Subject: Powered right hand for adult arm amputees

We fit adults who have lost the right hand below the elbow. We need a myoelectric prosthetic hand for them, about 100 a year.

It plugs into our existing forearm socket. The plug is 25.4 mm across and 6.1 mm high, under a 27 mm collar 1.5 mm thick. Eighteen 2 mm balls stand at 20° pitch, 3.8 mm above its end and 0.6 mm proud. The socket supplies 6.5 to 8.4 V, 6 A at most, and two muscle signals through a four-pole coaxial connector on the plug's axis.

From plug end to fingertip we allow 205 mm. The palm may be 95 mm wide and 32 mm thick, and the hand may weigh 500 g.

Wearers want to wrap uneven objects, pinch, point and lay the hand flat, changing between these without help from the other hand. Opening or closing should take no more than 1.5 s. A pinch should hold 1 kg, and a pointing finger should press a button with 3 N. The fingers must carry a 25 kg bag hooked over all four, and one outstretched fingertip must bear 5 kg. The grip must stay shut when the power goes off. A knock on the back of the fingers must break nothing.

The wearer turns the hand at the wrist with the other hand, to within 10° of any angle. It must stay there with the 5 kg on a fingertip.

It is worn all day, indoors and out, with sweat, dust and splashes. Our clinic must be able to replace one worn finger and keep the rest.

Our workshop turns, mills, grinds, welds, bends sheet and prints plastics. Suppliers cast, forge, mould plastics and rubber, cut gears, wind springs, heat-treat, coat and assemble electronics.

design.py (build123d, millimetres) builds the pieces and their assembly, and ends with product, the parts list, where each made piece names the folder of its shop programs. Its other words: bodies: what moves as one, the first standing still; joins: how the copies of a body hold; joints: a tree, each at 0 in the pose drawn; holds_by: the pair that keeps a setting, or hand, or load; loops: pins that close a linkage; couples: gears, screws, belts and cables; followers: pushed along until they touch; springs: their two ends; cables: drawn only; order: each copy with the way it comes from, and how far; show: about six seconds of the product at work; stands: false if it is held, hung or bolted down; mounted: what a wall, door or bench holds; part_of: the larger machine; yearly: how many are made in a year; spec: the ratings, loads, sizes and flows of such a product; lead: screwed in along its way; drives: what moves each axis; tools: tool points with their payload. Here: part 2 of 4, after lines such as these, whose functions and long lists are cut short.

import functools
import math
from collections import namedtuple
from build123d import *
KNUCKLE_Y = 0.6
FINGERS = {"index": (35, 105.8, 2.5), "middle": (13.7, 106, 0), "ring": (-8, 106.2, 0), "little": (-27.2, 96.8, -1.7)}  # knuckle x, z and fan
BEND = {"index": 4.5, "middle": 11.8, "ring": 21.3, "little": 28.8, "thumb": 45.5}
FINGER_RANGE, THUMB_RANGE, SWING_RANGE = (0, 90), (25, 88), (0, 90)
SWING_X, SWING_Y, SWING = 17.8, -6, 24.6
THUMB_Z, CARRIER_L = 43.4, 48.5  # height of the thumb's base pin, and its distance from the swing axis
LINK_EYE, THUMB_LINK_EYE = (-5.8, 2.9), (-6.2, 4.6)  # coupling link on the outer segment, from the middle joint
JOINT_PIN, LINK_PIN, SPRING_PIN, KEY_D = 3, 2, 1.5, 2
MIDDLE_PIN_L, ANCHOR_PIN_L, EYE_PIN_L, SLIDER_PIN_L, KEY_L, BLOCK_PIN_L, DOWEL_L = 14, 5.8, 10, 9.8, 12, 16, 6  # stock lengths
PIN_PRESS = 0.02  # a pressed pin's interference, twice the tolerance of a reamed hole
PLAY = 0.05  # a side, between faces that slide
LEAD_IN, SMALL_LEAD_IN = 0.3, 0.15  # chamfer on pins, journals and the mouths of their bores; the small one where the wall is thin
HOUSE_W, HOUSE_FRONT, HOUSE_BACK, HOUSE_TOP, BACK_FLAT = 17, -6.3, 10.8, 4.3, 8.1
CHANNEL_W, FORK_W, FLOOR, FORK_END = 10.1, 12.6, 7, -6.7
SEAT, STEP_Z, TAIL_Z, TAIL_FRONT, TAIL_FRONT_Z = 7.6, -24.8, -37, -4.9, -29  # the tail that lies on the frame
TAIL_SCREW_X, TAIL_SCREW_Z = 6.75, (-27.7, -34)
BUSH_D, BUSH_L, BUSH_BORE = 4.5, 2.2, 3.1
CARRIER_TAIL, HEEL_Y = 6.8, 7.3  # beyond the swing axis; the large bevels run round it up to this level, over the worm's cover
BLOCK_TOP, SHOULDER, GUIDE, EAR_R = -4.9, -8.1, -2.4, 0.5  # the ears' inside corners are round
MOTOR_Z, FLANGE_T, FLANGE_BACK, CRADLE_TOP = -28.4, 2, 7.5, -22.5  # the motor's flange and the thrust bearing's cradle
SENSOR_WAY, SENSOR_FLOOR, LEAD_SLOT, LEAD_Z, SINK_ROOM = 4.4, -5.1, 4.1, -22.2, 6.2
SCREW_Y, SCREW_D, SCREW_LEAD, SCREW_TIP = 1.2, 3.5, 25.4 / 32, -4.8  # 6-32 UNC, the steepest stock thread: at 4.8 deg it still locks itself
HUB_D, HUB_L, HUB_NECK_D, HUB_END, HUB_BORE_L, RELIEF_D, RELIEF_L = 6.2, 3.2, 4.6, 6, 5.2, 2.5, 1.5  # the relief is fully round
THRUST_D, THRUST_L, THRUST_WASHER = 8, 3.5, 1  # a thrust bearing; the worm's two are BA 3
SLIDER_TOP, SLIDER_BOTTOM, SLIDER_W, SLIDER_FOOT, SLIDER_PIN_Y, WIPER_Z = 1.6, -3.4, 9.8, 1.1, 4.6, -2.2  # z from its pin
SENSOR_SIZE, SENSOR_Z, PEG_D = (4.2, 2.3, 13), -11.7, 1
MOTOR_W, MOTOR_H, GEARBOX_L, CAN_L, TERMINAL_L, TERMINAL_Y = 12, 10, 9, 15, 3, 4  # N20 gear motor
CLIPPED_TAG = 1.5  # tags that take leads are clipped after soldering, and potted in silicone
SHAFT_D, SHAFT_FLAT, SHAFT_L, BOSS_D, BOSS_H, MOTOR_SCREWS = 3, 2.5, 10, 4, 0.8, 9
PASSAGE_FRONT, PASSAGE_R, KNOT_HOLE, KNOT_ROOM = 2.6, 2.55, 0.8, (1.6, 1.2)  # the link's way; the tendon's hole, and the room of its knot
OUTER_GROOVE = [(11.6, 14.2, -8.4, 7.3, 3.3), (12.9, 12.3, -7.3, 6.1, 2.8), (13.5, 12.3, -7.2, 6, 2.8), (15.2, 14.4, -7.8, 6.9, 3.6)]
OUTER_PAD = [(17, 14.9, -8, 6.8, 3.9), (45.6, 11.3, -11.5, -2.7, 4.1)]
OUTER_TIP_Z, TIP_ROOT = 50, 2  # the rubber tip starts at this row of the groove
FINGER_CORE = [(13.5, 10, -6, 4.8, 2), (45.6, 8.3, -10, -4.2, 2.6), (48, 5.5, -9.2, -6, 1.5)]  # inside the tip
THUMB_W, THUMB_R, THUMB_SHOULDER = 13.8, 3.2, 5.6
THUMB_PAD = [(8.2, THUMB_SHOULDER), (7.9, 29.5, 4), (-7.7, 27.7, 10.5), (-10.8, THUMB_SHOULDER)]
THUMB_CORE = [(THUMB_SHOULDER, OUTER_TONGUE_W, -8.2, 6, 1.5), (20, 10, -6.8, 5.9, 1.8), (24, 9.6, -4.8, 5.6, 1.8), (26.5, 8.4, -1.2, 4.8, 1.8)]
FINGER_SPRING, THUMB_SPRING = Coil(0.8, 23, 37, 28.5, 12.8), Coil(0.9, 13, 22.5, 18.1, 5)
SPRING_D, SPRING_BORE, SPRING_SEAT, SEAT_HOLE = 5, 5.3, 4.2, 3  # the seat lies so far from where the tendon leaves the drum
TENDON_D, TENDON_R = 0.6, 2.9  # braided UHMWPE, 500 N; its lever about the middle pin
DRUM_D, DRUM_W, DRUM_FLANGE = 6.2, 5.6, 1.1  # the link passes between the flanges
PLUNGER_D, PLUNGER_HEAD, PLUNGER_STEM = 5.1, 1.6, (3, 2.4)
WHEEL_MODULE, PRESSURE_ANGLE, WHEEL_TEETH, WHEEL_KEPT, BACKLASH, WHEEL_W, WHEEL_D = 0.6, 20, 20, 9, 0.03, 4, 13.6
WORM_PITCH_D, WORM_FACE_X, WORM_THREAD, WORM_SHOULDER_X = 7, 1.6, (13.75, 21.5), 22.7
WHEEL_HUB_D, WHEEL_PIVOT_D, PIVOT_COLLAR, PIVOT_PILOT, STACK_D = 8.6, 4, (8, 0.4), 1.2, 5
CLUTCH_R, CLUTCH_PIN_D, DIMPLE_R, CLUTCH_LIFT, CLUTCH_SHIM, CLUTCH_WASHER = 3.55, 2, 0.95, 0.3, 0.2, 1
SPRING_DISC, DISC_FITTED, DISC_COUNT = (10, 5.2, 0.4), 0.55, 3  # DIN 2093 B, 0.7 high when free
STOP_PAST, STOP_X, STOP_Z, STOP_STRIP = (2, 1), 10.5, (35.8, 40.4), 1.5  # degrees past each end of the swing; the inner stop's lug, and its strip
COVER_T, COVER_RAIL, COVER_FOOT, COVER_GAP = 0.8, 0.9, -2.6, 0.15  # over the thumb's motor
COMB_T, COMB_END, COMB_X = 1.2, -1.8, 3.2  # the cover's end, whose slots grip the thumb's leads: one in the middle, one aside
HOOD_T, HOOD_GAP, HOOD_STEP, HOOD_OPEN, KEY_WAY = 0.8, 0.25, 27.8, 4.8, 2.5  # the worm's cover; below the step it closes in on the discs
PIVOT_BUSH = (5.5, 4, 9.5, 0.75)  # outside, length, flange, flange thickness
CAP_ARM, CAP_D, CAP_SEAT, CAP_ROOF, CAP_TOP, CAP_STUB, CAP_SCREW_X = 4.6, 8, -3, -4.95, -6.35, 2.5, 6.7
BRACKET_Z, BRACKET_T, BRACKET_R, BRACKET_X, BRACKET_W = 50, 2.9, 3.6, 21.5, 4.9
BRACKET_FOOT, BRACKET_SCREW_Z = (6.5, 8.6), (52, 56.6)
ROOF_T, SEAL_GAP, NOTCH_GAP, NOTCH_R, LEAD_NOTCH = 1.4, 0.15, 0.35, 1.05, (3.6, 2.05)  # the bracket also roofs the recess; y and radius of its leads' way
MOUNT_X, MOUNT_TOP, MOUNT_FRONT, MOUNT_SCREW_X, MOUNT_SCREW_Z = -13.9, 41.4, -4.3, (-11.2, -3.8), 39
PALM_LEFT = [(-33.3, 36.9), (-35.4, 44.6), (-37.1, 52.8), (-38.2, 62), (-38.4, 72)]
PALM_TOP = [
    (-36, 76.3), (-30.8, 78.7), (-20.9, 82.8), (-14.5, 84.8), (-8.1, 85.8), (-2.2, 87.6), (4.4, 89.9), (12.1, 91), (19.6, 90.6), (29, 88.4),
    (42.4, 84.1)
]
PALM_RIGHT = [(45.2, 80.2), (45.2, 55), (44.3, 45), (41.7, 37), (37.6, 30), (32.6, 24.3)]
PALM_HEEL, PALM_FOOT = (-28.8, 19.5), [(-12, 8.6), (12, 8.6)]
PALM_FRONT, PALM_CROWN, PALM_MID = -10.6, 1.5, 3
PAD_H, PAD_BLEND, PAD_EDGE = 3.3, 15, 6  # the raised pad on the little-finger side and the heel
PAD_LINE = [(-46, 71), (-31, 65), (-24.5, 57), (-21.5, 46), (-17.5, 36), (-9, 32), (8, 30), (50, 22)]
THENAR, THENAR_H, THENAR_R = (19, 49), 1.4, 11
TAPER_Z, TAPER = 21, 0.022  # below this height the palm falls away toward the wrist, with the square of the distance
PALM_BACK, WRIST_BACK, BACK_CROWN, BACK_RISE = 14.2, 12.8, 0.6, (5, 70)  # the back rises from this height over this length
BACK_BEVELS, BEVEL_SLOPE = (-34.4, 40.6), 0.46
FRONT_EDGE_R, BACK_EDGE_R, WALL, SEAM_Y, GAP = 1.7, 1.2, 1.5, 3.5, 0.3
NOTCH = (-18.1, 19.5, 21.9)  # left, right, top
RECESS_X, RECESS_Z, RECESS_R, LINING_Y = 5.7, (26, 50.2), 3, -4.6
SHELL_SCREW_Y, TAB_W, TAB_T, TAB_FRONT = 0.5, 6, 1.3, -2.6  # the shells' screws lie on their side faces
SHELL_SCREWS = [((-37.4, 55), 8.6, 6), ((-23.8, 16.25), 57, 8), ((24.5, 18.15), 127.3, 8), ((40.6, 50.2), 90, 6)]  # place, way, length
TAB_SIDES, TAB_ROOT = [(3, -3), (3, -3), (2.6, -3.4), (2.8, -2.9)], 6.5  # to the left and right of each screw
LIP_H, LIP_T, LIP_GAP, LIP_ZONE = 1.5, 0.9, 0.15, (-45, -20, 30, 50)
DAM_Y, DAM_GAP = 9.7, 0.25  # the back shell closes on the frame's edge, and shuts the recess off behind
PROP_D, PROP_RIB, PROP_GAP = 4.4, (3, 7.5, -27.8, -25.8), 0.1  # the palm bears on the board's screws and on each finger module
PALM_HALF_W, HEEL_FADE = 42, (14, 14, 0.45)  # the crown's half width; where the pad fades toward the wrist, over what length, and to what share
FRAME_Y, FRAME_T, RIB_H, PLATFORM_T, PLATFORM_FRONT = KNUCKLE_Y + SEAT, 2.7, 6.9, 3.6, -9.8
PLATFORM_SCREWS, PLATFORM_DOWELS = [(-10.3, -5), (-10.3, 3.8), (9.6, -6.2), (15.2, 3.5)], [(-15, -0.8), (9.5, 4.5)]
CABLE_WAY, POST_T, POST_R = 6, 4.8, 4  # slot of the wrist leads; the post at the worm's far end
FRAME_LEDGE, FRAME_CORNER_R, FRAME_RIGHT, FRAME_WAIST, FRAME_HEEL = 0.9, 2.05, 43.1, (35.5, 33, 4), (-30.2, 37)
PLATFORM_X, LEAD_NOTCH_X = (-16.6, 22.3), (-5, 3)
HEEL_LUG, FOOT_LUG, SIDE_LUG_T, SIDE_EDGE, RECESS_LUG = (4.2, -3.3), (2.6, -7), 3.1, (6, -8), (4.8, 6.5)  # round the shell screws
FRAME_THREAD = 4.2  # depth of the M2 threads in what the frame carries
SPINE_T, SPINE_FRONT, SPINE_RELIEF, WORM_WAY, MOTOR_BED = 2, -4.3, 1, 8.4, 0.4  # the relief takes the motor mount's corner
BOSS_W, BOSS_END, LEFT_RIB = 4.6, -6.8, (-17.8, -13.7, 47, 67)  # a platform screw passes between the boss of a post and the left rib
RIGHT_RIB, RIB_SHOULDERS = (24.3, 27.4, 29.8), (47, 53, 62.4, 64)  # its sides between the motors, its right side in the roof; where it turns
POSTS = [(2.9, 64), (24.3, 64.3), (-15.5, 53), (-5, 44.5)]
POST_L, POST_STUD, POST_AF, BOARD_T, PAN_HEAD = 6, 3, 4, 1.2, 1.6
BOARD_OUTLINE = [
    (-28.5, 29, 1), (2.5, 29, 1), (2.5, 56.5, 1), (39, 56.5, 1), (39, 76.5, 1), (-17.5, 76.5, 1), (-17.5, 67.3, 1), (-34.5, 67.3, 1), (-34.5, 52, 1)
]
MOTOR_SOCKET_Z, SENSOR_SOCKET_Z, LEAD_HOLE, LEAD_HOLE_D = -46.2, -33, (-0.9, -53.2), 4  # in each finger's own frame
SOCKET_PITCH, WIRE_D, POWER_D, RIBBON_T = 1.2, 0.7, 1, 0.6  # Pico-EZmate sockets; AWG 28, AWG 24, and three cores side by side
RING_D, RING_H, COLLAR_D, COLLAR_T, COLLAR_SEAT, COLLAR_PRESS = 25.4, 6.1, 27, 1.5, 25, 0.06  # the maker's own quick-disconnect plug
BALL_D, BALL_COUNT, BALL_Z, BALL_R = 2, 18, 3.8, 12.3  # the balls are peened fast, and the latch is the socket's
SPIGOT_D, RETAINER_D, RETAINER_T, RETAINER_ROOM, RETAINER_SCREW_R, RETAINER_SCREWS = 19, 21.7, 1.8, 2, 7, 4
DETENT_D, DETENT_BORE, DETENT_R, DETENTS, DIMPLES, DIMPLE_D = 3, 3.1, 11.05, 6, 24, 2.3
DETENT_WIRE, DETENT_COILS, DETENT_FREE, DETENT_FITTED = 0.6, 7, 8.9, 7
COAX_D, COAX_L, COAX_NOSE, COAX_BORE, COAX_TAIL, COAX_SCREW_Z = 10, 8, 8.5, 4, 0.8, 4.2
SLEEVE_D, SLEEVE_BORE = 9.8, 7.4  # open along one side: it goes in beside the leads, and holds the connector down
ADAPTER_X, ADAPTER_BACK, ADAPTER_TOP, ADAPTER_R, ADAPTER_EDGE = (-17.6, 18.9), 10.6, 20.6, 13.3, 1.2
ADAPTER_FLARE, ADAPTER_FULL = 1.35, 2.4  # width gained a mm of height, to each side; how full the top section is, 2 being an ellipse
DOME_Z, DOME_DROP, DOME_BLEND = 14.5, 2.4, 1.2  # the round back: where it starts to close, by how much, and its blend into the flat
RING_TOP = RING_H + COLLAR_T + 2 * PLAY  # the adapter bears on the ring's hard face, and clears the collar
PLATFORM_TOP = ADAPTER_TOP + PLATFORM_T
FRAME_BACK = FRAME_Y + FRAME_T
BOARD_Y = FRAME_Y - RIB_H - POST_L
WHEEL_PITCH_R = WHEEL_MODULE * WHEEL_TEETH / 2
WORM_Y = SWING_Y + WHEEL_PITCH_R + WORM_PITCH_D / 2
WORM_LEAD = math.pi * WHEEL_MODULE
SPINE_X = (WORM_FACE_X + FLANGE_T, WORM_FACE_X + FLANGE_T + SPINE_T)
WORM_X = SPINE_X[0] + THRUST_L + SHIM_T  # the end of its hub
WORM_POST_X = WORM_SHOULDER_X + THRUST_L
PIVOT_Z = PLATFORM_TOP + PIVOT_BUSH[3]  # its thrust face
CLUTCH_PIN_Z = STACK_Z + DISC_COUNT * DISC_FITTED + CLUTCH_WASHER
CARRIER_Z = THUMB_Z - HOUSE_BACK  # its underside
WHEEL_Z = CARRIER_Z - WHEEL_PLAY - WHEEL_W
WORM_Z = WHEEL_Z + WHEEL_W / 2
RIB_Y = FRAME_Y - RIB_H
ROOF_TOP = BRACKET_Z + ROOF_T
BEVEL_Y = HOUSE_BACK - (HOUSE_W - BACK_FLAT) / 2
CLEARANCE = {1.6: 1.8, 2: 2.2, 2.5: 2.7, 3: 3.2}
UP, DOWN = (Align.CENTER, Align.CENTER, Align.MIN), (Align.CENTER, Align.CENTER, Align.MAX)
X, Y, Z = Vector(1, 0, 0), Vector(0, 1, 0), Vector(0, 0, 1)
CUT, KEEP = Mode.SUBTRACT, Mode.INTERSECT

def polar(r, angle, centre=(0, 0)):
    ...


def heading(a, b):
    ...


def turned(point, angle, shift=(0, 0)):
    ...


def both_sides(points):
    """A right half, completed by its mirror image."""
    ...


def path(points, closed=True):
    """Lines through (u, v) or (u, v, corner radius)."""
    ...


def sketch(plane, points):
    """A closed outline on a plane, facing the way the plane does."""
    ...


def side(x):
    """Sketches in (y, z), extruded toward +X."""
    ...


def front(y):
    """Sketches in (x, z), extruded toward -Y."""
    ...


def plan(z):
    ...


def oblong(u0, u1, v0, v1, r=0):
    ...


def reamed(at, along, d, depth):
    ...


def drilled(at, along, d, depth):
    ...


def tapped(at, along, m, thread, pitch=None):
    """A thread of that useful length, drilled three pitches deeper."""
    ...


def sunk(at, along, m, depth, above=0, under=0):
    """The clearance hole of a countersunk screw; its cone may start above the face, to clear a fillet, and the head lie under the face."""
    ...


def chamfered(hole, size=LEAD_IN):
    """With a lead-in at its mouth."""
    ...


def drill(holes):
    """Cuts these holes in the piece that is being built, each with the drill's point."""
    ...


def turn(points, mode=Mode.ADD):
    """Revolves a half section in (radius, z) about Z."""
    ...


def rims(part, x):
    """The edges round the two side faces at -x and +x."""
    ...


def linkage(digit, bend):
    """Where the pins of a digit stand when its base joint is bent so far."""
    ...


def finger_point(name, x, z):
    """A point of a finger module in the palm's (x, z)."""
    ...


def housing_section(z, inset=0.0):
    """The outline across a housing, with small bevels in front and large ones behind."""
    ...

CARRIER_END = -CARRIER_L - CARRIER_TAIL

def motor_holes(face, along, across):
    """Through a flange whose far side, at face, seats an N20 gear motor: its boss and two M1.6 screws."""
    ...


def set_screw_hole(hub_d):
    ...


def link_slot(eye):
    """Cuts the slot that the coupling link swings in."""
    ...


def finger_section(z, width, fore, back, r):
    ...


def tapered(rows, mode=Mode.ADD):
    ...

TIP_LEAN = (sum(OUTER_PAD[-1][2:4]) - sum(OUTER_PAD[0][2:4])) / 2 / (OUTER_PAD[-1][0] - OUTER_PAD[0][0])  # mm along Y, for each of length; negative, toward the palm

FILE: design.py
def make_finger_tip():
    """A skin of black rubber, 70 Shore A, that grips what the finger holds."""
    z, width, fore, back, r = OUTER_PAD[-1]
    dome = []
    for angle in range(0, 91, 15):  # the tip closes over a quarter circle
        rise, inset = (OUTER_TIP_Z - z) * math.sin(math.radians(angle)), (r - 0.3) * (1 - math.cos(math.radians(angle)))
        dome.append(finger_section(z + rise, width - 2 * inset, fore + inset + TIP_LEAN * rise, back - inset + TIP_LEAN * rise, r - inset))
    with BuildPart() as tip:
        tapered(OUTER_GROOVE[TIP_ROOT:] + OUTER_PAD)
        loft(dome)
        tapered(FINGER_CORE, CUT)
    return tip.part


def make_thumb_tip():
    with BuildPart() as tip:
        extrude(sketch(side(-THUMB_W / 2), THUMB_PAD), amount=THUMB_W)
        fillet([e for e in rims(tip, THUMB_W / 2) if e.bounding_box().max.Z > THUMB_SHOULDER + 1], THUMB_R)
        tapered(THUMB_CORE, CUT)
        link_slot(THUMB_LINK_EYE)
    return tip.part


# ---- Return springs
def spring_of(digit):
    return THUMB_SPRING if digit == "thumb" else FINGER_SPRING


def fitted_length(digit):
    wound = linkage(digit, BEND[digit]).tip_bend - linkage(digit, (THUMB_RANGE if digit == "thumb" else FINGER_RANGE)[0]).tip_bend
    return spring_of(digit).opened - TENDON_R * math.radians(wound)


def make_return_spring(digit):
    with BuildPart() as spring:
        turn(oblong(SPRING_D / 2 - spring_of(digit).wire, SPRING_D / 2, 0, fitted_length(digit)))
    return spring.part


PLUNGER_HOLES = [drilled((0, 0, PLUNGER_HEAD), -Z, *KNOT_ROOM), drilled((0, 0, PLUNGER_HEAD), -Z, KNOT_HOLE, PLUNGER_HEAD + PLUNGER_STEM[1] + 0.5)]


def make_plunger():
    """Its head lies on the spring at z = 0, and holds the tendon's knot."""
    head, stem, length = PLUNGER_D / 2, PLUNGER_STEM[0] / 2, PLUNGER_STEM[1]
    with BuildPart() as plunger:
        turn([(0, -length), (stem - LEAD_IN, -length), (stem, LEAD_IN - length), (stem, 0), (head, 0), (head, PLUNGER_HEAD), (0, PLUNGER_HEAD)])
        drill(PLUNGER_HOLES)
    return plunger.part


DRUM_BARREL = TENDON_R - TENDON_D / 2


def make_tendon_drum():
    """It stands still with the middle pin, so the tendon winds on without rubbing."""
    bore, flange = (JOINT_PIN + PLAY) / 2, DRUM_D / 2
    with BuildPart() as drum:
        turn(
            [
                (bore, 0), (flange, 0), (flange, DRUM_FLANGE), (DRUM_BARREL, DRUM_FLANGE), (DRUM_BARREL, DRUM_W - DRUM_FLANGE),
                (flange, DRUM_W - DRUM_FLANGE), (flange, DRUM_W), (bore, DRUM_W)
            ]
        )
    return drum.part


# ---- Thumb swing
WORM_TIP_R, WORM_ROOT_R = WORM_PITCH_D / 2 + WHEEL_MODULE, WORM_PITCH_D / 2 - 1.25 * WHEEL_MODULE
WORM_L = WORM_POST_X + POST_T - 0.3 - WORM_X
WORM_GAP = WORM_LEAD / 2 + BACKLASH  # width of its groove at the pitch diameter
WORM_GROOVE_Z = WORM_THREAD[0] - WORM_X  # where the groove's middle passes +X
WORM_SET_SCREW_HOLE = set_screw_hole(2 * WORM_TIP_R)


def make_worm():
    hub, journal, slope = WORM_TIP_R, JOINT_PIN / 2, math.tan(math.radians(PRESSURE_ANGLE))
    start, end, shoulder = (x - WORM_X for x in (*WORM_THREAD, WORM_SHOULDER_X))
    root, tip = WORM_GAP / 2 - 1.25 * WHEEL_MODULE * slope, WORM_GAP / 2 + (WHEEL_MODULE + 0.1) * slope
    groove = Solid.sweep(
        sketch(Plane.XZ, [(WORM_ROOT_R, -root), (WORM_TIP_R + 0.1, -tip), (WORM_TIP_R + 0.1, tip), (WORM_ROOT_R, root)]),
        Wire(Edge.make_helix(WORM_LEAD, WORM_LEAD, WORM_PITCH_D / 2)), is_frenet=True
    )
    with BuildPart() as worm:
        turn([(0, start), (WORM_TIP_R, start), (WORM_TIP_R, end), (0, end)])
        for k in range(-1, math.ceil((end - start) / WORM_LEAD) + 1):
            add(groove.moved(Pos(0, 0, WORM_GROOVE_Z + k * WORM_LEAD)), mode=CUT)
        neck = WORM_ROOT_R - 0.03
        turn(
            [
                (0, 0), (hub - 0.2, 0), (hub, 0.2), (hub, HUB_L), (neck, HUB_L), (neck, shoulder), (journal, shoulder), (journal, WORM_L - 0.3),
                (journal - 0.3, WORM_L), (0, WORM_L)
            ]
        )
        Cylinder(SHAFT_D / 2, HUB_BORE_L, align=UP, mode=CUT)
        drill([WORM_SET_SCREW_HOLE])
    return worm.part


CENTRES = WORM_Y - SWING_Y
THROAT_R = WORM_PITCH_D / 2 - WHEEL_MODULE  # the hollow of the wheel's rim, about the worm's axis
CLUTCH_HOLES = [reamed((0, s * CLUTCH_R, WHEEL_W), -Z, CLUTCH_PIN_D, WHEEL_W + 1) for s in (-1, 1)]


def tooth_gap(height):
    """What the worm's thread sweeps out of the wheel at this height above its axis: a gap about +X."""
    slope, pitch_r, flanks = math.tan(math.radians(PRESSURE_ANGLE)), WORM_PITCH_D / 2, []
    far, (near, root) = THROAT_R - 0.15, (math.sqrt(r**2 - height**2) for r in (WORM_TIP_R, WORM_TIP_R + WHEEL_MODULE / 4))
    for s in (-1, 1):
        flank = []
        for k in range(6):  # a point of the thread touches when its normal passes through the pitch point
            out = near + (far - near) * k / 5
            r = math.hypot(out, height)
            along = WORM_LEAD * math.atan2(height, out) / math.tau + s * (WORM_LEAD / 4 - (r - pitch_r) * slope)
            touch = (out - pitch_r) / (WORM_LEAD * height / math.tau / r**2 + s * slope * out / r)
            flank.append(Vector(turned((CENTRES - out, touch), math.degrees((along - touch) / WHEEL_PITCH_R))))
        flanks.append([flank[0].normalized() * (CENTRES - root), *flank])
    edges = [edge for flank in flanks for edge in (Edge.make_line(*flank[:2]), Edge.make_spline(flank[1:]))]
    return sketch(plan(WHEEL_W / 2 + height), Wire([*edges, *[Edge.make_line(flanks[0][k], flanks[1][k]) for k in (0, -1)]]))


def swing_wheel_blank():
    """Turned with its throat; the rim stays on a sector about +X, and runs back into the hub."""
    hub, rim, edge = WHEEL_HUB_D / 2, WHEEL_D / 2, 180 * WHEEL_KEPT / WHEEL_TEETH
    flare = edge + math.degrees(math.acos(hub / rim))
    with BuildPart() as blank:
        with BuildSketch():
            Circle(rim)
            Polygon(polar(hub, -flare), polar(rim, -edge), (2 * rim, -2 * rim), (2 * rim, 2 * rim), polar(rim, edge), polar(hub, flare), align=None, mode=KEEP)
            Circle(hub)
            Circle(WHEEL_PIVOT_D / 2, mode=CUT)
        extrude(amount=WHEEL_W)
        with Locations((0, 0, WHEEL_W / 2)):
            Torus(CENTRES, THROAT_R, mode=CUT)
        drill(CLUTCH_HOLES)
    return blank.part


def make_swing_wheel():
    gap = Solid.make_loft([tooth_gap((WHEEL_W + 0.2) * k / 6).outer_wire() for k in range(-3, 4)])
    with BuildPart() as wheel:
        add(swing_wheel_blank())
        with PolarLocations(0, WHEEL_KEPT + 3, -180 * (WHEEL_KEPT + 2) / WHEEL_TEETH, 360 * (WHEEL_KEPT + 3) / WHEEL_TEETH):  # the hob runs out in the flares
            add(gap, mode=CUT)
    return wheel.part


CLUTCH_PIN_R, CLUTCH_PIN_L, CREST_R = CLUTCH_PIN_D / 2 - 0.01, CARRIER_Z + CLUTCH_LIFT - CLUTCH_PIN_Z, DIMPLE_R - CLUTCH_LIFT


def make_clutch_pin():
    r = CLUTCH_PIN_R
    with BuildPart() as pin:
        turn([(0, 0), (r, 0), (r, CLUTCH_PIN_L - r + CREST_R), (CREST_R, CLUTCH_PIN_L), (0, CLUTCH_PIN_L)])
    return pin.part


PIVOT_R, STACK_R, JOURNAL_L, PIVOT_TOP = WHEEL_PIVOT_D / 2 - 0.02, STACK_D / 2 - 0.03, PIVOT_BUSH[1] - 0.2, CARRIER_Z + PIVOT_PILOT - PIVOT_Z
PIVOT_THREAD = tapped((0, 0, PIVOT_TOP), -Z, 2.5, 5)
PIVOT_SHANK = [  # from the top down to the collar
    (PIVOT_R - SMALL_LEAD_IN, PIVOT_TOP), (PIVOT_R, PIVOT_TOP - SMALL_LEAD_IN), (PIVOT_R, WHEEL_Z - PIVOT_Z), (STACK_R, WHEEL_Z - PIVOT_Z),
    (STACK_R, PIVOT_COLLAR[1]), (PIVOT_COLLAR[0] / 2, PIVOT_COLLAR[1])
]


def make_swing_pivot():
    """The carrier's lower journal; its collar bears the disc springs, and its shank guides them and carries the wheel on a shoulder."""
    with BuildPart() as pivot:
        turn([(0, PIVOT_TOP), *PIVOT_SHANK, (PIVOT_COLLAR[0] / 2, 0), (PIVOT_R, 0), (PIVOT_R, LEAD_IN - JOURNAL_L), (PIVOT_R - LEAD_IN, -JOURNAL_L), (0, -JOURNAL_L)])
        drill([PIVOT_THREAD])
    return pivot.part


def make_worm_cover():
    """A tunnel between the spine and the post, open only to the wheel. Its far end centres the thrust bearing until the worm is in."""
    start, end, bore = SPINE_X[1] + SEAL_GAP, WORM_POST_X - SEAL_GAP, WORM_TIP_R + HOOD_GAP
    r, axis = bore + HOOD_T, Plane((start, WORM_Y, WORM_Z), x_dir=Y, z_dir=X)
    with BuildPart() as cover:
        extrude(
            sketch(side(start), [(WORM_Y - r, PLATFORM_TOP), (FRAME_Y, PLATFORM_TOP), (FRAME_Y, WORM_Z + r), (WORM_Y - r, WORM_Z + r, r)]),
            amount=end - start
        )
        fillet(cover.edges().filter_by(Axis.Y).group_by(Axis.Z)[0], FRAME_CORNER_R)
        with Locations(axis):
            Cylinder(bore, WORM_SHOULDER_X - start, align=UP, mode=CUT)
            Cylinder(THRUST_D / 2 + SEAL_GAP, end - start, align=UP, mode=CUT)
        extrude(sketch(axis, oblong(0, r, -HOOD_OPEN / 2, HOOD_OPEN / 2)), amount=end - start, mode=CUT)  # the frame is its back
        with Locations((SWING_X, SWING_Y, HOOD_STEP)):
            Cylinder(WHEEL_D / 2 + HOOD_GAP, 2 * r, align=UP, mode=CUT)
            Cylinder(SPRING_DISC[0] / 2 + HOOD_GAP, r, align=DOWN, mode=CUT)
        drill([drilled((WORM_X + HUB_L / 2, WORM_Y - r, WORM_Z), Y, KEY_WAY, r)])  # way of the set screw's key
        drill([drilled(*along_screw(SHELL_SCREWS[2], 0), KEY_WAY, SHELL_SCREWS[2][2] + 0.6)])  # room for a shell screw's tip
    return cover.part


# The carrier's tail meets the inner stop with its corner, and its side meets the edge of the frame's right rib.
INNER_STOP_Y = SWING_Y + turned((-HOUSE_W / 2, CARRIER_TAIL), SWING_RANGE[0] - STOP_PAST[0])[1]
OUTWARD = polar(1, SWING_RANGE[1] + STOP_PAST[1])
OUTER_STOP_Y = SWING_Y + (HOUSE_W / 2 - (WORM_POST_X + POST_T - SWING_X) * OUTWARD[0]) / OUTWARD[1]
STOP_THREAD = tapped(((SPINE_X[1] + STOP_X) / 2, FRAME_Y, sum(STOP_Z) / 2), -Y, 2, FRAME_THREAD)


def make_swing_stop():
    """The bright bar at the back of the recess, which lies against the spine. Its lug is 6 mm below the thumb's leads; it ends on the
    worm's cover"""
    with BuildPart() as stop:
        extrude(sketch(front(FRAME_Y), oblong(SPINE_X[1], STOP_X, STOP_Z[0], BRACKET_Z - SEAL_GAP)), amount=STOP_STRIP)
        extrude(sketch(front(FRAME_Y), oblong(SPINE_X[1], STOP_X, *STOP_Z)), amount=FRAME_Y - INNER_STOP_Y)
        drill([STOP_THREAD])
    return stop.part


CAP_H = CAP_SEAT - CAP_TOP
CAP_SCREW_HOLES = [sunk((s * CAP_SCREW_X, 0, CAP_H), -Z, 1.6, CAP_H + 0.5) for s in (-1, 1)]


def make_pivot_cap():
    with BuildPart() as cap:
        with BuildSketch() as arms:
            Rectangle(HOUSE_W, CAP_ARM)
            Circle(CAP_D / 2)
            fillet([v for v in arms.vertices() if abs(v.X) < CAP_D / 2 - 0.1], 1.6)
        extrude(amount=CAP_H)
        Box(CHANNEL_W, 2 * CAP_D, CAP_SEAT - CAP_ROOF, align=UP, mode=CUT)  # spans the motor
        turn(
            [
                (0, CAP_H), (JOINT_PIN / 2, CAP_H), (JOINT_PIN / 2, CAP_H + CAP_STUB - LEAD_IN), (JOINT_PIN / 2 - LEAD_IN, CAP_H + CAP_STUB),
                (0, CAP_H + CAP_STUB)
            ]
        )
        drill(CAP_SCREW_HOLES)
    return cap.part


def make_thumb_cover():
    """It closes the carrier's channel over gears and sensor lead. The pivot cap holds its rails down on the motor, and its comb grips the leads."""
    half, inside, start, can_z = CHANNEL_W / 2 - COVER_GAP, HOUSE_FRONT + COVER_T, MOTOR_Z - COVER_GAP, MOTOR_Z - GEARBOX_L
    with BuildPart() as cover:
        extrude(sketch(front(inside), oblong(-half, half, CARRIER_END, start)), amount=COVER_T)
        rail = [
            (inside, start), (SCREW_Y - MOTOR_W / 2, start), (SCREW_Y - MOTOR_W / 2, can_z - COVER_GAP), (COVER_FOOT, can_z - COVER_GAP),
            (COVER_FOOT, CARRIER_END), (inside, CARRIER_END)
        ]
        for x in (-half, half - COVER_RAIL):
            extrude(sketch(side(x), rail), amount=COVER_RAIL)
        with Locations((0, SCREW_Y, can_z)):
            Cylinder(MOTOR_W / 2, can_z - CARRIER_END, align=DOWN, mode=CUT)  # the rails lie on the can
        with Locations(front(CAP_ROOF) * Pos(0, -CARRIER_L)):
            Box(HOUSE_W, CAP_D + 2 * COVER_GAP, CAP_H, align=UP, mode=CUT)  # room for the cap
        with BuildSketch(plan(CARRIER_END)):
            Polygon(*[corner[:2] for corner in oblong(-half, half, inside, COMB_END)], align=None)
            with Locations((0, 0), (COMB_X, 0)):
                Rectangle(WIRE_D, -2 * inside, mode=CUT)
        extrude(amount=COMB_T)
    return cover.part


BRACKET_BUSH_Z = THUMB_Z - CAP_TOP + 2 * PLAY

BRACKET_THREADS = [tapped((BRACKET_X, FRAME_Y, z), -Y, 2, FRAME_THREAD) for z in BRACKET_SCREW_Z]
BRACKET_SEAT = chamfered(reamed((SWING_X, SWING_Y, BRACKET_Z + BRACKET_T), -Z, BUSH_D, BRACKET_T + 1))


def bracket_nose(r):
    """A square corner round the upper pivot, as far back as the edge of the roof."""
    tip, edge = SWING_Y - r * math.sqrt(2), LINING_Y + SEAL_GAP
    return [(SWING_X - edge + tip, edge), (SWING_X, tip, r), (SWING_X + edge - tip, edge)]


def make_pivot_bracket():
    """It bears the thumb's upper pivot, and roofs the recess from the palm shell's lining to the frame."""
    left, right, start, edge = BRACKET_X - BRACKET_W / 2, BRACKET_X + BRACKET_W / 2, SPINE_X[1] + SEAL_GAP, LINING_Y + SEAL_GAP
    notch_x, notch_y, pivot = RIGHT_RIB[2] + NOTCH_GAP, RIB_Y - NOTCH_GAP, (SWING_X, SWING_Y)
    rib_notch = [(notch_x, FRAME_Y), (notch_x, notch_y, NOTCH_R), (right, notch_y, NOTCH_R), (right, FRAME_Y)]
    with BuildPart() as bracket:
        with BuildSketch(plan(BRACKET_Z)):
            add(sketch(Plane.XY, [(start, FRAME_Y), (start, edge), *bracket_nose(BRACKET_R), (FRAME_WAIST[0], edge), (FRAME_WAIST[0], FRAME_Y), *rib_notch]))
            with Locations((start, LEAD_NOTCH[0])):
                Circle(LEAD_NOTCH[1], mode=CUT)
        extrude(amount=ROOF_T)
        with BuildSketch(plan(BRACKET_Z)):  # arm
            with Locations(pivot):
                Circle(BRACKET_R)
            add(
                sketch(
                    Plane.XY,
                    [
                        polar(BRACKET_R, -45, pivot), (RIGHT_RIB[1], notch_y - 2.5), (RIGHT_RIB[1], notch_y), *rib_notch[2:], (left, FRAME_Y),
                        (left, 0, 3), polar(BRACKET_R, 130, pivot)
                    ]
                )
            )
        extrude(amount=BRACKET_T)
        extrude(sketch(plan(BRACKET_Z), oblong(left, right, FRAME_Y - BRACKET_FOOT[0], FRAME_Y)), amount=BRACKET_FOOT[1])
        drill([BRACKET_SEAT, *BRACKET_THREADS])
    return bracket.part


MOUNT_ROOF = WORM_Z + MOTOR_W / 2 + 0.2
MOUNT_THREADS = [tapped((x, FRAME_Y, MOUNT_SCREW_Z), -Y, 2, FRAME_THREAD) for x in MOUNT_SCREW_X]
MOUNT_HOLES = motor_holes((WORM_FACE_X, WORM_Y, WORM_Z), -X, Z)


def make_motor_mount():
    """Its flange lies against the spine, and shuts the worm's way."""
    right = SPINE_X[0]
    with BuildPart() as mount:
        extrude(
            sketch(
                front(FRAME_Y),
                [
                    (WORM_FACE_X, PLATFORM_TOP), (right - LEAD_IN, PLATFORM_TOP), (right, PLATFORM_TOP + SPINE_RELIEF),
                    (right, MOUNT_TOP, FRAME_CORNER_R), (MOUNT_X, MOUNT_TOP, 0.5), (MOUNT_X, MOUNT_ROOF), (WORM_FACE_X, MOUNT_ROOF)
                ]
            ),
            amount=FRAME_Y - MOUNT_FRONT
        )
        with Locations((WORM_FACE_X - 1.6, 0, MOUNT_ROOF)):
            Cylinder(1.6, 4 * FRAME_Y, rotation=(90, 0, 0), mode=CUT)  # relief for the gearbox's corner
        drill(MOUNT_HOLES + MOUNT_THREADS)
    return mount.part


# ---- Frame
LUG_INSET = WALL + TAB_T + 2 * PLAY


def at_screw(screw, inward, aside=0.0):
    """A point (x, z) so far along a shell screw from its head, and so far to its left."""
    return turned((inward, aside), screw[1], screw[0])


def along_screw(screw, inward):
    (x, z), (dx, dz) = at_screw(screw, inward), polar(1, screw[1])
    return Vector(x, SHELL_SCREW_Y, z), Vector(dx, 0, dz)


FRAME_SCREWS = [
    *[finger_point(f, s * TAIL_SCREW_X, z) for f in FINGERS for s in (-1, 1) for z in TAIL_SCREW_Z], *[(BRACKET_X, z) for z in BRACKET_SCREW_Z],
    *[(x, MOUNT_SCREW_Z) for x in MOUNT_SCREW_X], (STOP_THREAD.at.X, STOP_THREAD.at.Z)
]
FRAME_SUNK = [sunk((x, FRAME_BACK, z), -Y, 2, FRAME_T + 0.5) for x, z in FRAME_SCREWS]
POST_THREADS = [tapped((x, RIB_Y, z), Y, 2, FRAME_THREAD) for x, z in POSTS]
FRAME_CROSS_HOLES = [
    *[sunk((x, y, PLATFORM_TOP), -Z, 3, PLATFORM_T + 0.5) for x, y in PLATFORM_SCREWS],
    *[chamfered(reamed((x, y, ADAPTER_TOP), Z, LINK_PIN + PLAY, PLATFORM_T + 1)) for x, y in PLATFORM_DOWELS],
    chamfered(reamed((SWING_X, SWING_Y, PLATFORM_TOP), -Z, PIVOT_BUSH[0], PLATFORM_T + 1)),
    chamfered(reamed((WORM_POST_X + POST_T, WORM_Y, WORM_Z), -X, BUSH_D, POST_T + 1)),
    drilled((SPINE_X[0], WORM_Y, WORM_Z), X, WORM_WAY, SPINE_T + 0.5),
    *[tapped(*along_screw(s, LUG_INSET), 2, s[2] - LUG_INSET + 0.8)._replace(depth=s[2] - LUG_INSET + 1.7) for s in SHELL_SCREWS],
]


def frame_ribs():
    """The outlines of the three ribs that carry the board's posts and end as cradles between the finger modules."""
    r, (boss_z, roof_z) = FRAME_CORNER_R, (POSTS[3][1], ROOF_TOP)
    cradle = lambda finger, s: [finger_point(finger, s * (HOUSE_W / 2 + PLAY), z) for z in (TAIL_Z - 1, STEP_Z - 1)]  # along one side of its tail
    ring_right, middle_left, middle_right, index_left = cradle("ring", 1), cradle("middle", -1), cradle("middle", 1), cradle("index", -1)
    low, high = boss_z - BOSS_W / 2, boss_z + BOSS_W / 2
    middle = [
        (SPINE_X[1], MOUNT_ROOF), (SPINE_X[1], roof_z), *middle_left, ring_right[1], (ring_right[0][0], high, r), (BOSS_END, high, 1), (BOSS_END, low, 1),
        (SPINE_X[0], low, r), (SPINE_X[0], MOUNT_ROOF)
    ]
    (inner, outer, in_roof), (taper, narrow, boss, shoulder), post = RIGHT_RIB, RIB_SHOULDERS, WORM_POST_X + POST_T
    right = [
        (WORM_POST_X, WORM_Z), (post, WORM_Z), (post, taper), (in_roof, BRACKET_Z), (in_roof, roof_z), (outer, narrow, r), (outer, shoulder),
        (*index_left[0], r), index_left[1], middle_right[1], (middle_right[0][0], shoulder - 1), (inner, boss - 1, r), (inner, narrow),
        (WORM_POST_X, BRACKET_Z, r)
    ]
    x0, x1, z0, z1 = LEFT_RIB
    little = [finger_point("little", HOUSE_W / 2 + PLAY, z) for z in (z1 - FINGERS["little"][1], TAIL_Z - 1)]
    return middle, right, [(x0, z0, 1), (x1, z0, 1), (x1, z1), *little]


def make_frame():
    left, heel, foot, recess = SHELL_SCREWS
    edge, top = HOUSE_W / 2 + FRAME_LEDGE, STEP_Z - 0.03
    lug = lambda screw, thick: [at_screw(screw, LUG_INSET + t, s * TAB_W / 2) for t, s in ((0, 1), (0, -1), (thick, -1), (thick, 1))]
    heel_lug = [at_screw(heel, LUG_INSET, aside) for aside in HEEL_LUG]
    foot_lug = [at_screw(foot, LUG_INSET, aside) for aside in FOOT_LUG]
    underside = [*heel_lug, (heel_lug[1][0], ADAPTER_TOP, FRAME_CORNER_R), (foot_lug[0][0] - 0.6, ADAPTER_TOP, FRAME_CORNER_R), *foot_lug]
    recess_lug = at_screw(recess, LUG_INSET)[1]
    index, middle, ring, little = ([finger_point(f, s * edge, top) for s in (1, -1)] for f in FINGERS)  # ends of the ledges under the modules
    thumb_side = [FRAME_WAIST, (FRAME_WAIST[0], recess_lug, FRAME_CORNER_R), (FRAME_RIGHT, recess_lug), (FRAME_RIGHT, index[0][1], 1.5)]
    knuckles = [index[1], *middle, ring[0], (*ring[1], 1), (ring[1][0], little[0][1], FRAME_CORNER_R), (*little[1], 1.5)]
    rim = [*underside, *thumb_side, *knuckles, *[at_screw(left, LUG_INSET, aside) for aside in SIDE_EDGE], FRAME_HEEL]
    r, post_x = FRAME_CORNER_R, WORM_POST_X + POST_T
    post_z = foot_lug[1][1] + (post_x - foot_lug[1][0]) * math.tan(math.radians(heading(foot_lug[1], FRAME_WAIST)))  # where its side leaves the rim
    with BuildPart() as frame:
        extrude(sketch(front(FRAME_BACK), rim), amount=FRAME_T)
        extrude(sketch(front(FRAME_Y), oblong(FRAME_HEEL[0] - 2 * r, SPINE_X[0], PLATFORM_TOP, MOUNT_ROOF, r)), amount=-MOTOR_BED, mode=CUT)
        post_root = [(WORM_POST_X, PLATFORM_TOP + r), (WORM_POST_X, PLATFORM_TOP, r)]
        extrude(  # wrist platform
            sketch(front(FRAME_Y), [*underside, *post_root, (heel_lug[0][0], PLATFORM_TOP)]), amount=FRAME_Y - TAB_FRONT
        )
        extrude(sketch(front(FRAME_Y), oblong(*PLATFORM_X, ADAPTER_TOP, PLATFORM_TOP)), amount=FRAME_Y - PLATFORM_FRONT)
        extrude(sketch(plan(ADAPTER_TOP), oblong(*LEAD_NOTCH_X, PLATFORM_FRONT, MOUNT_FRONT)), amount=PLATFORM_T, mode=CUT)  # way of the wrist leads
        extrude(  # bears the worm's far end
            sketch(front(FRAME_Y), [(WORM_POST_X, PLATFORM_TOP), foot_lug[1], (post_x, post_z), (post_x, WORM_Z + POST_R), (WORM_POST_X, WORM_Z + POST_R)]),
            amount=FRAME_Y - WORM_Y + POST_R
        )
        spine = [(SPINE_X[0], PLATFORM_TOP), (SPINE_X[1] + r, PLATFORM_TOP), (SPINE_X[1], PLATFORM_TOP, r), (SPINE_X[1], ROOF_TOP), (SPINE_X[0], ROOF_TOP)]
        extrude(sketch(front(FRAME_Y), spine), amount=FRAME_Y - SPINE_FRONT)
        with Locations(front(FRAME_Y) * Pos(SPINE_X[0] - r - 0.01, PLATFORM_TOP + r - SPINE_RELIEF)):
            Cylinder(r, FRAME_Y - PLATFORM_FRONT, align=UP, mode=CUT)
        for rib in frame_ribs():
            extrude(sketch(front(FRAME_Y), rib), amount=RIB_H)
        deep, low = OUTER_STOP_Y - WORM_Y + POST_R + 1, THUMB_Z - BEVEL_Y - NOTCH_GAP
        extrude(  # way of the opened thumb, along its side and its lower bevel
            sketch(
                side(WORM_POST_X - 1),
                [(OUTER_STOP_Y - deep, low - deep), (OUTER_STOP_Y, low), (OUTER_STOP_Y, BRACKET_Z), (OUTER_STOP_Y - deep, BRACKET_Z)]
            ),
            amount=POST_T + 2, mode=CUT
        )
        extrude(sketch(front(FRAME_Y), lug(left, SIDE_LUG_T)), amount=FRAME_Y - TAB_FRONT)
        extrude(
            sketch(front(FRAME_Y), oblong(FRAME_RIGHT - RECESS_LUG[0], FRAME_RIGHT, recess_lug, recess_lug + RECESS_LUG[1])),
            amount=FRAME_Y - TAB_FRONT
        )
        drill(FRAME_SUNK + POST_THREADS + FRAME_CROSS_HOLES)
    return frame.part


BOARD_HOLE = CLEARANCE[2]
LEAD_HOLES = [finger_point(f, *LEAD_HOLE) for f in ("ring", "little")]


def make_control_board():
    """Its X and Y are the hand's X and Z; the parts face the palm."""
    with BuildPart() as board:
        with BuildSketch():
            add(sketch(Plane.XY, BOARD_OUTLINE))
            with Locations(*POSTS):
                Circle(BOARD_HOLE / 2, mode=CUT)
            with Locations(*LEAD_HOLES):
                Circle(LEAD_HOLE_D / 2, mode=CUT)
        extrude(amount=BOARD_T)
    return board.part


# ---- Shells
def ease(t):
    t = min(max(t, 0), 1)
    return t * t * (3 - 2 * t)


def beside(point, line):
    """The distance from a line of points, positive on its right."""
    found = []
    for a, b in zip(line, line[1:]):
        along, aside = turned((point[0] - a[0], point[1] - a[1]), -heading(a, b))
        found.append(math.copysign(math.hypot(aside, along - min(max(along, 0), math.dist(a, b))), -aside))
    return min(found, key=abs)


def palm_height(x, z):
    """The palm's face: a low crown, the pad that runs down into the heel, and a swell over the thumb."""
    rim = [PALM_FOOT[0], PALM_HEEL, *PALM_LEFT, (PALM_LEFT[-1][0], 100)]
    start, length, share = HEEL_FADE
    fade = share + (1 - share) * ease((z - start) / length)
    edge = math.sin(math.pi / 2 * min(max((beside((x, z), rim) + 2) / (PAD_EDGE + 2), 0), 1))
    pad = ease(0.5 + beside((x, z), PAD_LINE) / PAD_BLEND) * edge * fade
    crown, thenar = ((x - PALM_MID) / PALM_HALF_W) ** 2, math.exp(-((math.dist((x, z), THENAR) / THENAR_R) ** 2))
    return PALM_FRONT + PALM_CROWN * crown - PAD_H * pad - THENAR_H * thenar + TAPER * max(TAPER_Z - z, 0) ** 2


def back_height(x, z):
    return WRIST_BACK + (PALM_BACK - WRIST_BACK) * ease((z - BACK_RISE[0]) / BACK_RISE[1]) - BACK_CROWN * ((x - PALM_MID) / PALM_HALF_W) ** 2


def palm_rim(inset=0.0):
    """The palm's outline, smooth all round but for the two corners inside the wrist notch."""
    heel = path([PALM_FOOT[0], (*PALM_HEEL, 4), PALM_LEFT[0]], closed=False).edges()
    way = lambda a, b: (Vector(b) - Vector(a)).normalized()
    curve = lambda points, first, last: Edge.make_spline([Vector(p) for p in points], [first, last])
    rise, fall = way(*PALM_TOP[:2]), way(*PALM_TOP[-2:])
    rim = Wire(
        [
            *heel, curve(PALM_LEFT, way(PALM_HEEL, PALM_LEFT[0]), Y), curve([PALM_LEFT[-1], PALM_TOP[0]], Y, rise), curve(PALM_TOP, rise, fall),
            curve([PALM_TOP[-1], PALM_RIGHT[0]], fall, -Y), Edge.make_line(*PALM_RIGHT[:2]),
            curve(PALM_RIGHT[1:], -Y, way(PALM_RIGHT[-1], PALM_FOOT[1])), Edge.make_line(PALM_RIGHT[-1], PALM_FOOT[1]),
            Edge.make_line(*PALM_FOOT[::-1])
        ]
    )
    return rim.offset_2d(-inset) if inset else rim


@functools.cache
def palm_half(way, wall=0.0):
    """The palm's outside (way -1) or the back's (way 1), up to the seam; with wall, the room inside, which reaches past the seam."""
    height, step = (back_height, 16) if way > 0 else (palm_height, 3)
    skin = Face.make_surface_from_array_of_points(
        [[Vector(x, height(x, z) - way * wall, z) for x in range(-45, 54, step)] for z in range(2, 101, step)], tol=0.06, max_deg=3
    )
    with BuildPart() as half:
        extrude(sketch(front(SEAM_Y - way * bool(wall)), palm_rim(wall)), amount=-way * 25)
        add(Solid.extrude(skin, Y * (way * 30)), mode=CUT)
        if not wall:
            face = max((f for f in half.faces() if f.geom_type == GeomType.BSPLINE), key=lambda f: f.area)
            fillet([e for e in face.edges() if e.center().Z > PALM_FOOT[0][1] + 0.5], BACK_EDGE_R if way > 0 else FRONT_EDGE_R)
        if way > 0:
            for x, s in zip(BACK_BEVELS, (-1, 1)):
                y = back_height(x, 80) - wall
                extrude(
                    sketch(plan(0), [(x - s * 2, y + 2 * BEVEL_SLOPE), (x + s * 8, y - 8 * BEVEL_SLOPE), (x + s * 8, y + 2 * BEVEL_SLOPE)]),
                    amount=100, mode=CUT
                )
    return half.part


def shell_openings():
    """Cuts the wrist notch and the four knuckle windows."""
    extrude(sketch(front(20), oblong(*NOTCH[:2], 0, NOTCH[2], 0.8)), amount=40, mode=CUT)
    for name in FINGERS:
        extrude(module_place(name) * housing_section(STEP_Z - 0.5, -GAP), amount=20, mode=CUT)


def shell_holes(start, depth):
    return [(sunk if start == 0 else drilled)(*along_screw(s, start), 2 if start == 0 else CLEARANCE[2], depth) for s in SHELL_SCREWS]


def make_palm_shell():
    low, high = RECESS_Z
    with BuildPart(mode=Mode.PRIVATE) as room:
        add(palm_half(-1, WALL))
        extrude(sketch(front(LINING_Y), oblong(RECESS_X - WALL, 60, low - WALL, high + WALL, RECESS_R + WALL)), amount=20, mode=CUT)  # walls of the thumb recess
        extrude(sketch(front(SEAM_Y + 2), oblong(FRAME_WAIST[0] + DAM_GAP, 60, high - 1, high + WALL)), amount=20, mode=CUT)
        with BuildSketch(front(BOARD_Y - BOARD_T - PAN_HEAD - PROP_GAP)):  # props over the board's screws
            with Locations(*POSTS):
                Circle(PROP_D / 2)
        extrude(amount=20, mode=CUT)
        for finger in FINGERS:  # and on each module, to both sides of its sensor lead
            for s in (-1, 1):
                rib = [finger_point(finger, s * x, z) for x, z, _ in oblong(*PROP_RIB)]
                extrude(sketch(front(KNUCKLE_Y + HOUSE_FRONT - PROP_GAP), rib), amount=20, mode=CUT)
    with BuildPart() as shell:
        add(palm_half(-1))
        add(room.part, mode=CUT)
        extrude(sketch(front(SEAM_Y + 1), oblong(RECESS_X, 60, low, high, RECESS_R)), amount=25, mode=CUT)
        extrude(sketch(plan(high - 1), bracket_nose(BRACKET_R + GAP)), amount=WALL + 2, mode=CUT)  # the walls clear the two pivots
        r = SPRING_DISC[0] / 2 + GAP
        extrude(
            sketch(plan(low - WALL - 1), [(SWING_X - r, SEAM_Y), (SWING_X - r, SWING_Y - r, r), (SWING_X + r, SWING_Y - r, r - 0.05), (SWING_X + r, SEAM_Y)]),
            amount=WALL + 2, mode=CUT
        )
        shell_openings()
        drill(shell_holes(0, WALL + 0.5))
    return shell.part


def make_back_shell():
    with BuildPart(mode=Mode.PRIVATE) as lip:
        extrude(sketch(front(SEAM_Y + 2), palm_rim(WALL - 0.4)), amount=2)
        extrude(sketch(front(SEAM_Y), palm_rim(WALL + LIP_GAP)), amount=LIP_H)
        extrude(sketch(front(SEAM_Y + 3), palm_rim(WALL + LIP_GAP + LIP_T)), amount=6, mode=CUT)
        extrude(sketch(front(SEAM_Y + 3), oblong(*LIP_ZONE)), amount=6, mode=KEEP)
    with BuildPart(mode=Mode.PRIVATE) as room:
        add(palm_half(1, WALL))
        (x, z), (waist_x, waist_z, waist_r), top = at_screw(SHELL_SCREWS[2], LUG_INSET, FOOT_LUG[1]), FRAME_WAIST, RECESS_Z[1] + WALL
        edge = [(x + 2 * DAM_GAP, z), (waist_x + DAM_GAP, waist_z - DAM_GAP, waist_r), (waist_x + DAM_GAP, top), (60, top), (60, z)]
        extrude(sketch(front(DAM_Y), edge), amount=-PALM_BACK, mode=CUT)
        extrude(sketch(front(SEAM_Y), oblong(waist_x + DAM_GAP, 60, RECESS_Z[1], top)), amount=-PALM_BACK, mode=CUT)
    with BuildPart() as shell:
        add(palm_half(1))
        add(room.part, mode=CUT)
        add(lip.part)
        for screw, width in zip(SHELL_SCREWS, TAB_SIDES):  # tabs, which the palm shell's screws clamp to the frame
            recess = screw is SHELL_SCREWS[-1]
            tab = lambda outer, far: [
                at_screw(screw, t, s) for t, s in ((outer, width[0]), (outer, far), (WALL + PLAY + TAB_T, far), (WALL + PLAY + TAB_T, width[0]))
            ]
            extrude(sketch(front(SEAM_Y), tab(WALL + PLAY, width[1])), amount=SEAM_Y - TAB_FRONT)
            extrude(sketch(front(SEAM_Y + TAB_ROOT), tab(WALL + PLAY, width[1] - 0.8) if recess else tab(WALL - 0.5, width[1])), amount=TAB_ROOT)
        shell_openings()
        drill(shell_holes(WALL, TAB_T + 0.5))
    return shell.part


# ---- Wrist
SPIGOT_R = SPIGOT_D / 2 - 0.025
COAX_R = COAX_D / 2 - 0.03
RETAINER_Z = RETAINER_ROOM - PLAY
RETAINER_SPOTS = [polar(RETAINER_SCREW_R, 360 * (k + 0.5) / RETAINER_SCREWS) for k in range(RETAINER_SCREWS)]
SPIGOT_THREADS = [tapped((x, y, RETAINER_Z), Z, 2, 5) for x, y in RETAINER_SPOTS]
ADAPTER_THREADS = [tapped((x, y, ADAPTER_TOP), -Z, 3, 7.2) for x, y in PLATFORM_SCREWS]
DOWEL_HOLES = [chamfered(reamed((x, y, ADAPTER_TOP), -Z, LINK_PIN - PIN_PRESS, DOWEL_L / 2 + 1)) for x, y in PLATFORM_DOWELS]
COAX_THREAD = tapped((SPIGOT_R, 0, COAX_SCREW_Z), -X, 2, SPIGOT_R - COAX_D / 2 + 0.8)
CABLE_SLOT_Z = RETAINER_Z + COAX_L + 3
SLEEVE_Z = RETAINER_Z + COAX_L
DETENT_SPOTS = [polar(DETENT_R, 360 * k / DETENTS) for k in range(DETENTS)]
DETENT_Z = RING_TOP - DIMPLE_D / 2 + DETENT_D / math.sqrt(2)  # a ball's centre, in its dimple of 90 deg
DETENT_SPRING_Z = DETENT_Z + math.sqrt((DETENT_D / 2) ** 2 - (DETENT_D / 2 - DETENT_WIRE) ** 2)
DETENT_HOLES = [drilled((x, y, RING_TOP), Z, DETENT_BORE, DETENT_SPRING_Z + DETENT_FITTED - RING_TOP) for x, y in DETENT_SPOTS]


def adapter_section(z, inset=0.0):
    """A circle at the collar, which flares to both sides; behind, a flat with the round back standing out of it."""
    rise = z - RING_TOP
    wide, full = ADAPTER_R + ADAPTER_FLARE * rise, 2 + (ADAPTER_FULL - 2) * rise / (ADAPTER_TOP - RING_TOP)
    barrel = ADAPTER_R - DOME_DROP * (max(z - DOME_Z, 0) / (ADAPTER_TOP - DOME_Z)) ** 3
    larger = lambda a, b, blend: max(a, b) + max(blend - abs(a - b), 0) ** 2 / (4 * blend)
    points = []
    for k in range(48):
        across_it, deep = polar(1, 7.5 * k)
        x = across_it * (ADAPTER_R + (wide - ADAPTER_R) * across_it**2)
        y = math.copysign(ADAPTER_R * (1 - min(abs(x) / wide, 1) ** full) ** (1 / full), deep)
        back = larger(ADAPTER_BACK, math.sqrt(max(barrel**2 - x**2, 0)), DOME_BLEND)
        y = -larger(-y, -back, 1e-6 + DOME_BLEND * ease(abs(x) / 5 - 1) * ease(rise / 3))
        points.append(Vector(x, y - inset * y / ADAPTER_R, z))
    return Face(Wire([Edge.make_spline(points, periodic=True, parameters=list(range(49)))]))


def make_wrist_adapter():
    shoulder = ADAPTER_TOP - ADAPTER_EDGE
    with BuildPart() as adapter:
        loft([adapter_section(RING_TOP + (shoulder - RING_TOP) * k / 9) for k in range(10)])
        loft(
            [
                adapter_section(shoulder + rise, ADAPTER_EDGE - out) for out, rise in (polar(ADAPTER_EDGE, a) for a in range(0, 61, 20))
            ] + [adapter_section(ADAPTER_TOP, 0.8 * ADAPTER_EDGE)]
        )
        extrude(sketch(plan(0), oblong(*ADAPTER_X, -20, 20)), amount=ADAPTER_TOP + 1, mode=KEEP)
        turn([(0, RETAINER_Z), (SPIGOT_R - 0.4, RETAINER_Z), (SPIGOT_R, RETAINER_Z + 0.4), (SPIGOT_R, RING_TOP), (0, RING_TOP)])
        Cylinder(COAX_D / 2, ADAPTER_TOP, align=UP, mode=CUT)  # the connector goes in from above, with its leads and their plug behind it
        extrude(  # way of the leads
            sketch(plan(CABLE_SLOT_Z), both_sides([(CABLE_WAY / 2, PLATFORM_FRONT + 0.3, 2.1), (CABLE_WAY / 2, 0)])), amount=ADAPTER_TOP, mode=CUT
        )
        drill([*SPIGOT_THREADS, *ADAPTER_THREADS, *DOWEL_HOLES, *DETENT_HOLES, COAX_THREAD])
    return adapter.part


BALL_SEATS = [
    drilled((*polar(RING_D / 2, a), BALL_Z), -Vector(polar(1, a)), BALL_D, RING_D / 2 - BALL_R + 0.57) for a in range(-90, 270, 360 // BALL_COUNT)
]


def make_wrist_ring():
    r, seat, bore, room = RING_D / 2, (COLLAR_SEAT + COLLAR_PRESS) / 2, SPIGOT_D / 2, RETAINER_D / 2 + 0.15
    with BuildPart() as ring:
        turn(
            [
                (room, 0), (r - 0.3, 0), (r, 0.3), (r, RING_H), (seat, RING_H), (seat, RING_TOP - 0.2), (seat - 0.2, RING_TOP),
                (bore + LEAD_IN, RING_TOP), (bore, RING_TOP - LEAD_IN), (bore, RETAINER_ROOM), (room, RETAINER_ROOM)
            ]
        )
        with Locations((0, 0, RING_TOP)), PolarLocations(DETENT_R, DIMPLES):
            Cone(0, DIMPLE_D / 2, DIMPLE_D / 2, align=DOWN, mode=CUT)  # dimples
        drill(BALL_SEATS)
    return ring.part


def make_wrist_collar():
    r, bore = COLLAR_D / 2, COLLAR_SEAT / 2
    with BuildPart() as collar:
        turn([(bore + 0.3, 0), (r - 0.2, 0), (r, 0.2), (r, COLLAR_T), (bore, COLLAR_T), (bore, 0.3)])
    return collar.part


RETAINER_HOLES = [sunk((x, y, 0), Z, 2, RETAINER_T + 0.5) for x, y in RETAINER_SPOTS]


def make_wrist_retainer():
    with BuildPart() as retainer:
        turn([(COAX_NOSE / 2, 0), (RETAINER_D / 2 - 0.2, 0), (RETAINER_D / 2, 0.2), (RETAINER_D / 2, RETAINER_T), (COAX_NOSE / 2, RETAINER_T)])
        drill(RETAINER_HOLES)
    return retainer.part


def make_detent_spring():
    with BuildPart() as spring:
        turn(oblong(DETENT_D / 2 - DETENT_WIRE, DETENT_D / 2, 0, DETENT_FITTED))
    return spring.part


def make_lead_sleeve():
    length = ADAPTER_TOP - SLEEVE_Z
    with BuildPart() as sleeve:
        turn(oblong(SLEEVE_BORE / 2, SLEEVE_D / 2, 0, length))
        with Locations((0, -SLEEVE_D / 2)):
            Box(CABLE_WAY, SLEEVE_D, length, align=UP, mode=CUT)
    return sleeve.part


# ---- Bought parts
def make_gear_motor(encoder=False):
    """N20: the gearbox's face on z = 0, its screws and terminals along Y."""
    end = -GEARBOX_L - CAN_L
    with BuildPart() as motor:
        Box(MOTOR_H, MOTOR_W, 1.5, align=DOWN)
        with Locations((0, 0, 1 - GEARBOX_L)):
            Box(MOTOR_H, MOTOR_W, 1, align=DOWN)
        with Locations(*[(s * (MOTOR_H / 2 - 1.1), s * (MOTOR_W / 2 - 1.1), -0.5) for s in (-1, 1)]):
            Cylinder(1, GEARBOX_L - 1, align=DOWN)  # posts
        with Locations((1.8, -1.8, 0.8 - GEARBOX_L)):
            Cylinder(2.9, 3.2, align=UP)  # a middle gear
        Cylinder(BOSS_D / 2, BOSS_H, align=UP)
        Cylinder(SHAFT_D / 2 + 0.03, 4, mode=CUT)
        with Locations(*[(0, s * MOTOR_SCREWS / 2) for s in (-1, 1)]):
            Cylinder(0.8, 4, mode=CUT)
        with BuildSketch(plan(-GEARBOX_L)):
            Circle(MOTOR_W / 2)
            Rectangle(MOTOR_H, MOTOR_W + 1, mode=KEEP)
        extrude(amount=-CAN_L)
        with Locations((0, 0, end)):
            Cylinder(2.5, 1, align=DOWN)  # rear bearing
        with Locations((0, -TERMINAL_Y, end), (0, TERMINAL_Y, end)):
            Box(1.8, 0.4, TERMINAL_L if encoder else CLIPPED_TAG, align=DOWN)
        if encoder:
            with Locations((0, 0, end - 2)):
                Box(MOTOR_H, MOTOR_W, 1, align=DOWN)
                Cylinder(0.5, 2, align=DOWN)
            with Locations((0, 0, end - 3.5)):
                Cylinder(3.8, 2, align=DOWN)  # pole wheel
    return motor.part


def make_motor_shaft():
    with BuildPart() as shaft:
        turn([(0, -4.5), (3.3, -4.5), (3.3, -1.6), (SHAFT_D / 2, -1.6), (SHAFT_D / 2, SHAFT_L), (0, SHAFT_L)])  # with the last gear
        with Locations((SHAFT_FLAT, 0, BOSS_H + 0.2)):
            Box(SHAFT_D, SHAFT_D, SHAFT_L, align=UP, mode=CUT)
    return shaft.part


def make_thrust_seat():
    """BA 3: the housing washer with the ball cage."""
    bore, r, top = SHAFT_D / 2 + 0.06, THRUST_D / 2, THRUST_L - THRUST_WASHER
    with BuildPart() as seat:
        turn([(bore, 0), (r - 0.2, 0), (r, 0.2), (r, THRUST_WASHER), (r - 0.4, THRUST_WASHER), (r - 0.4, top), (bore, top)])
    return seat.part


def make_thrust_washer():
    with BuildPart() as washer:
        turn(oblong(SHAFT_D / 2, THRUST_D / 2 - 0.1, THRUST_L - THRUST_WASHER, THRUST_L))
    return washer.part


def make_shim(bore, outside, thickness):
    with BuildPart() as shim:
        turn(oblong(bore / 2 + 0.02, outside / 2, 0, thickness))
    return shim.part


def make_sensor():
    with BuildPart() as sensor:
        with Locations((0, SENSOR_FLOOR + SENSOR_SIZE[1] / 2, SENSOR_Z)):
            Box(*SENSOR_SIZE)
        with Locations((0, SENSOR_FLOOR + SENSOR_SIZE[1], SENSOR_Z)):
            Box(2.1, 2, SENSOR_SIZE[2] - 2, mode=CUT)  # track
    return sensor.part


def make_sensor_wiper():
    """It stands where the slider does."""
    track = SENSOR_FLOOR + SENSOR_SIZE[1] - 0.98
    with BuildPart() as wiper:
        extrude(sketch(front(GUIDE - PLAY), oblong(-1, 1, WIPER_Z - 1.2, WIPER_Z + 1.2)), amount=GUIDE - PLAY - track)
        with Locations((0, GUIDE, WIPER_Z)):
            Cylinder(PEG_D / 2, 1.6, rotation=(90, 0, 0))
    return wiper.part
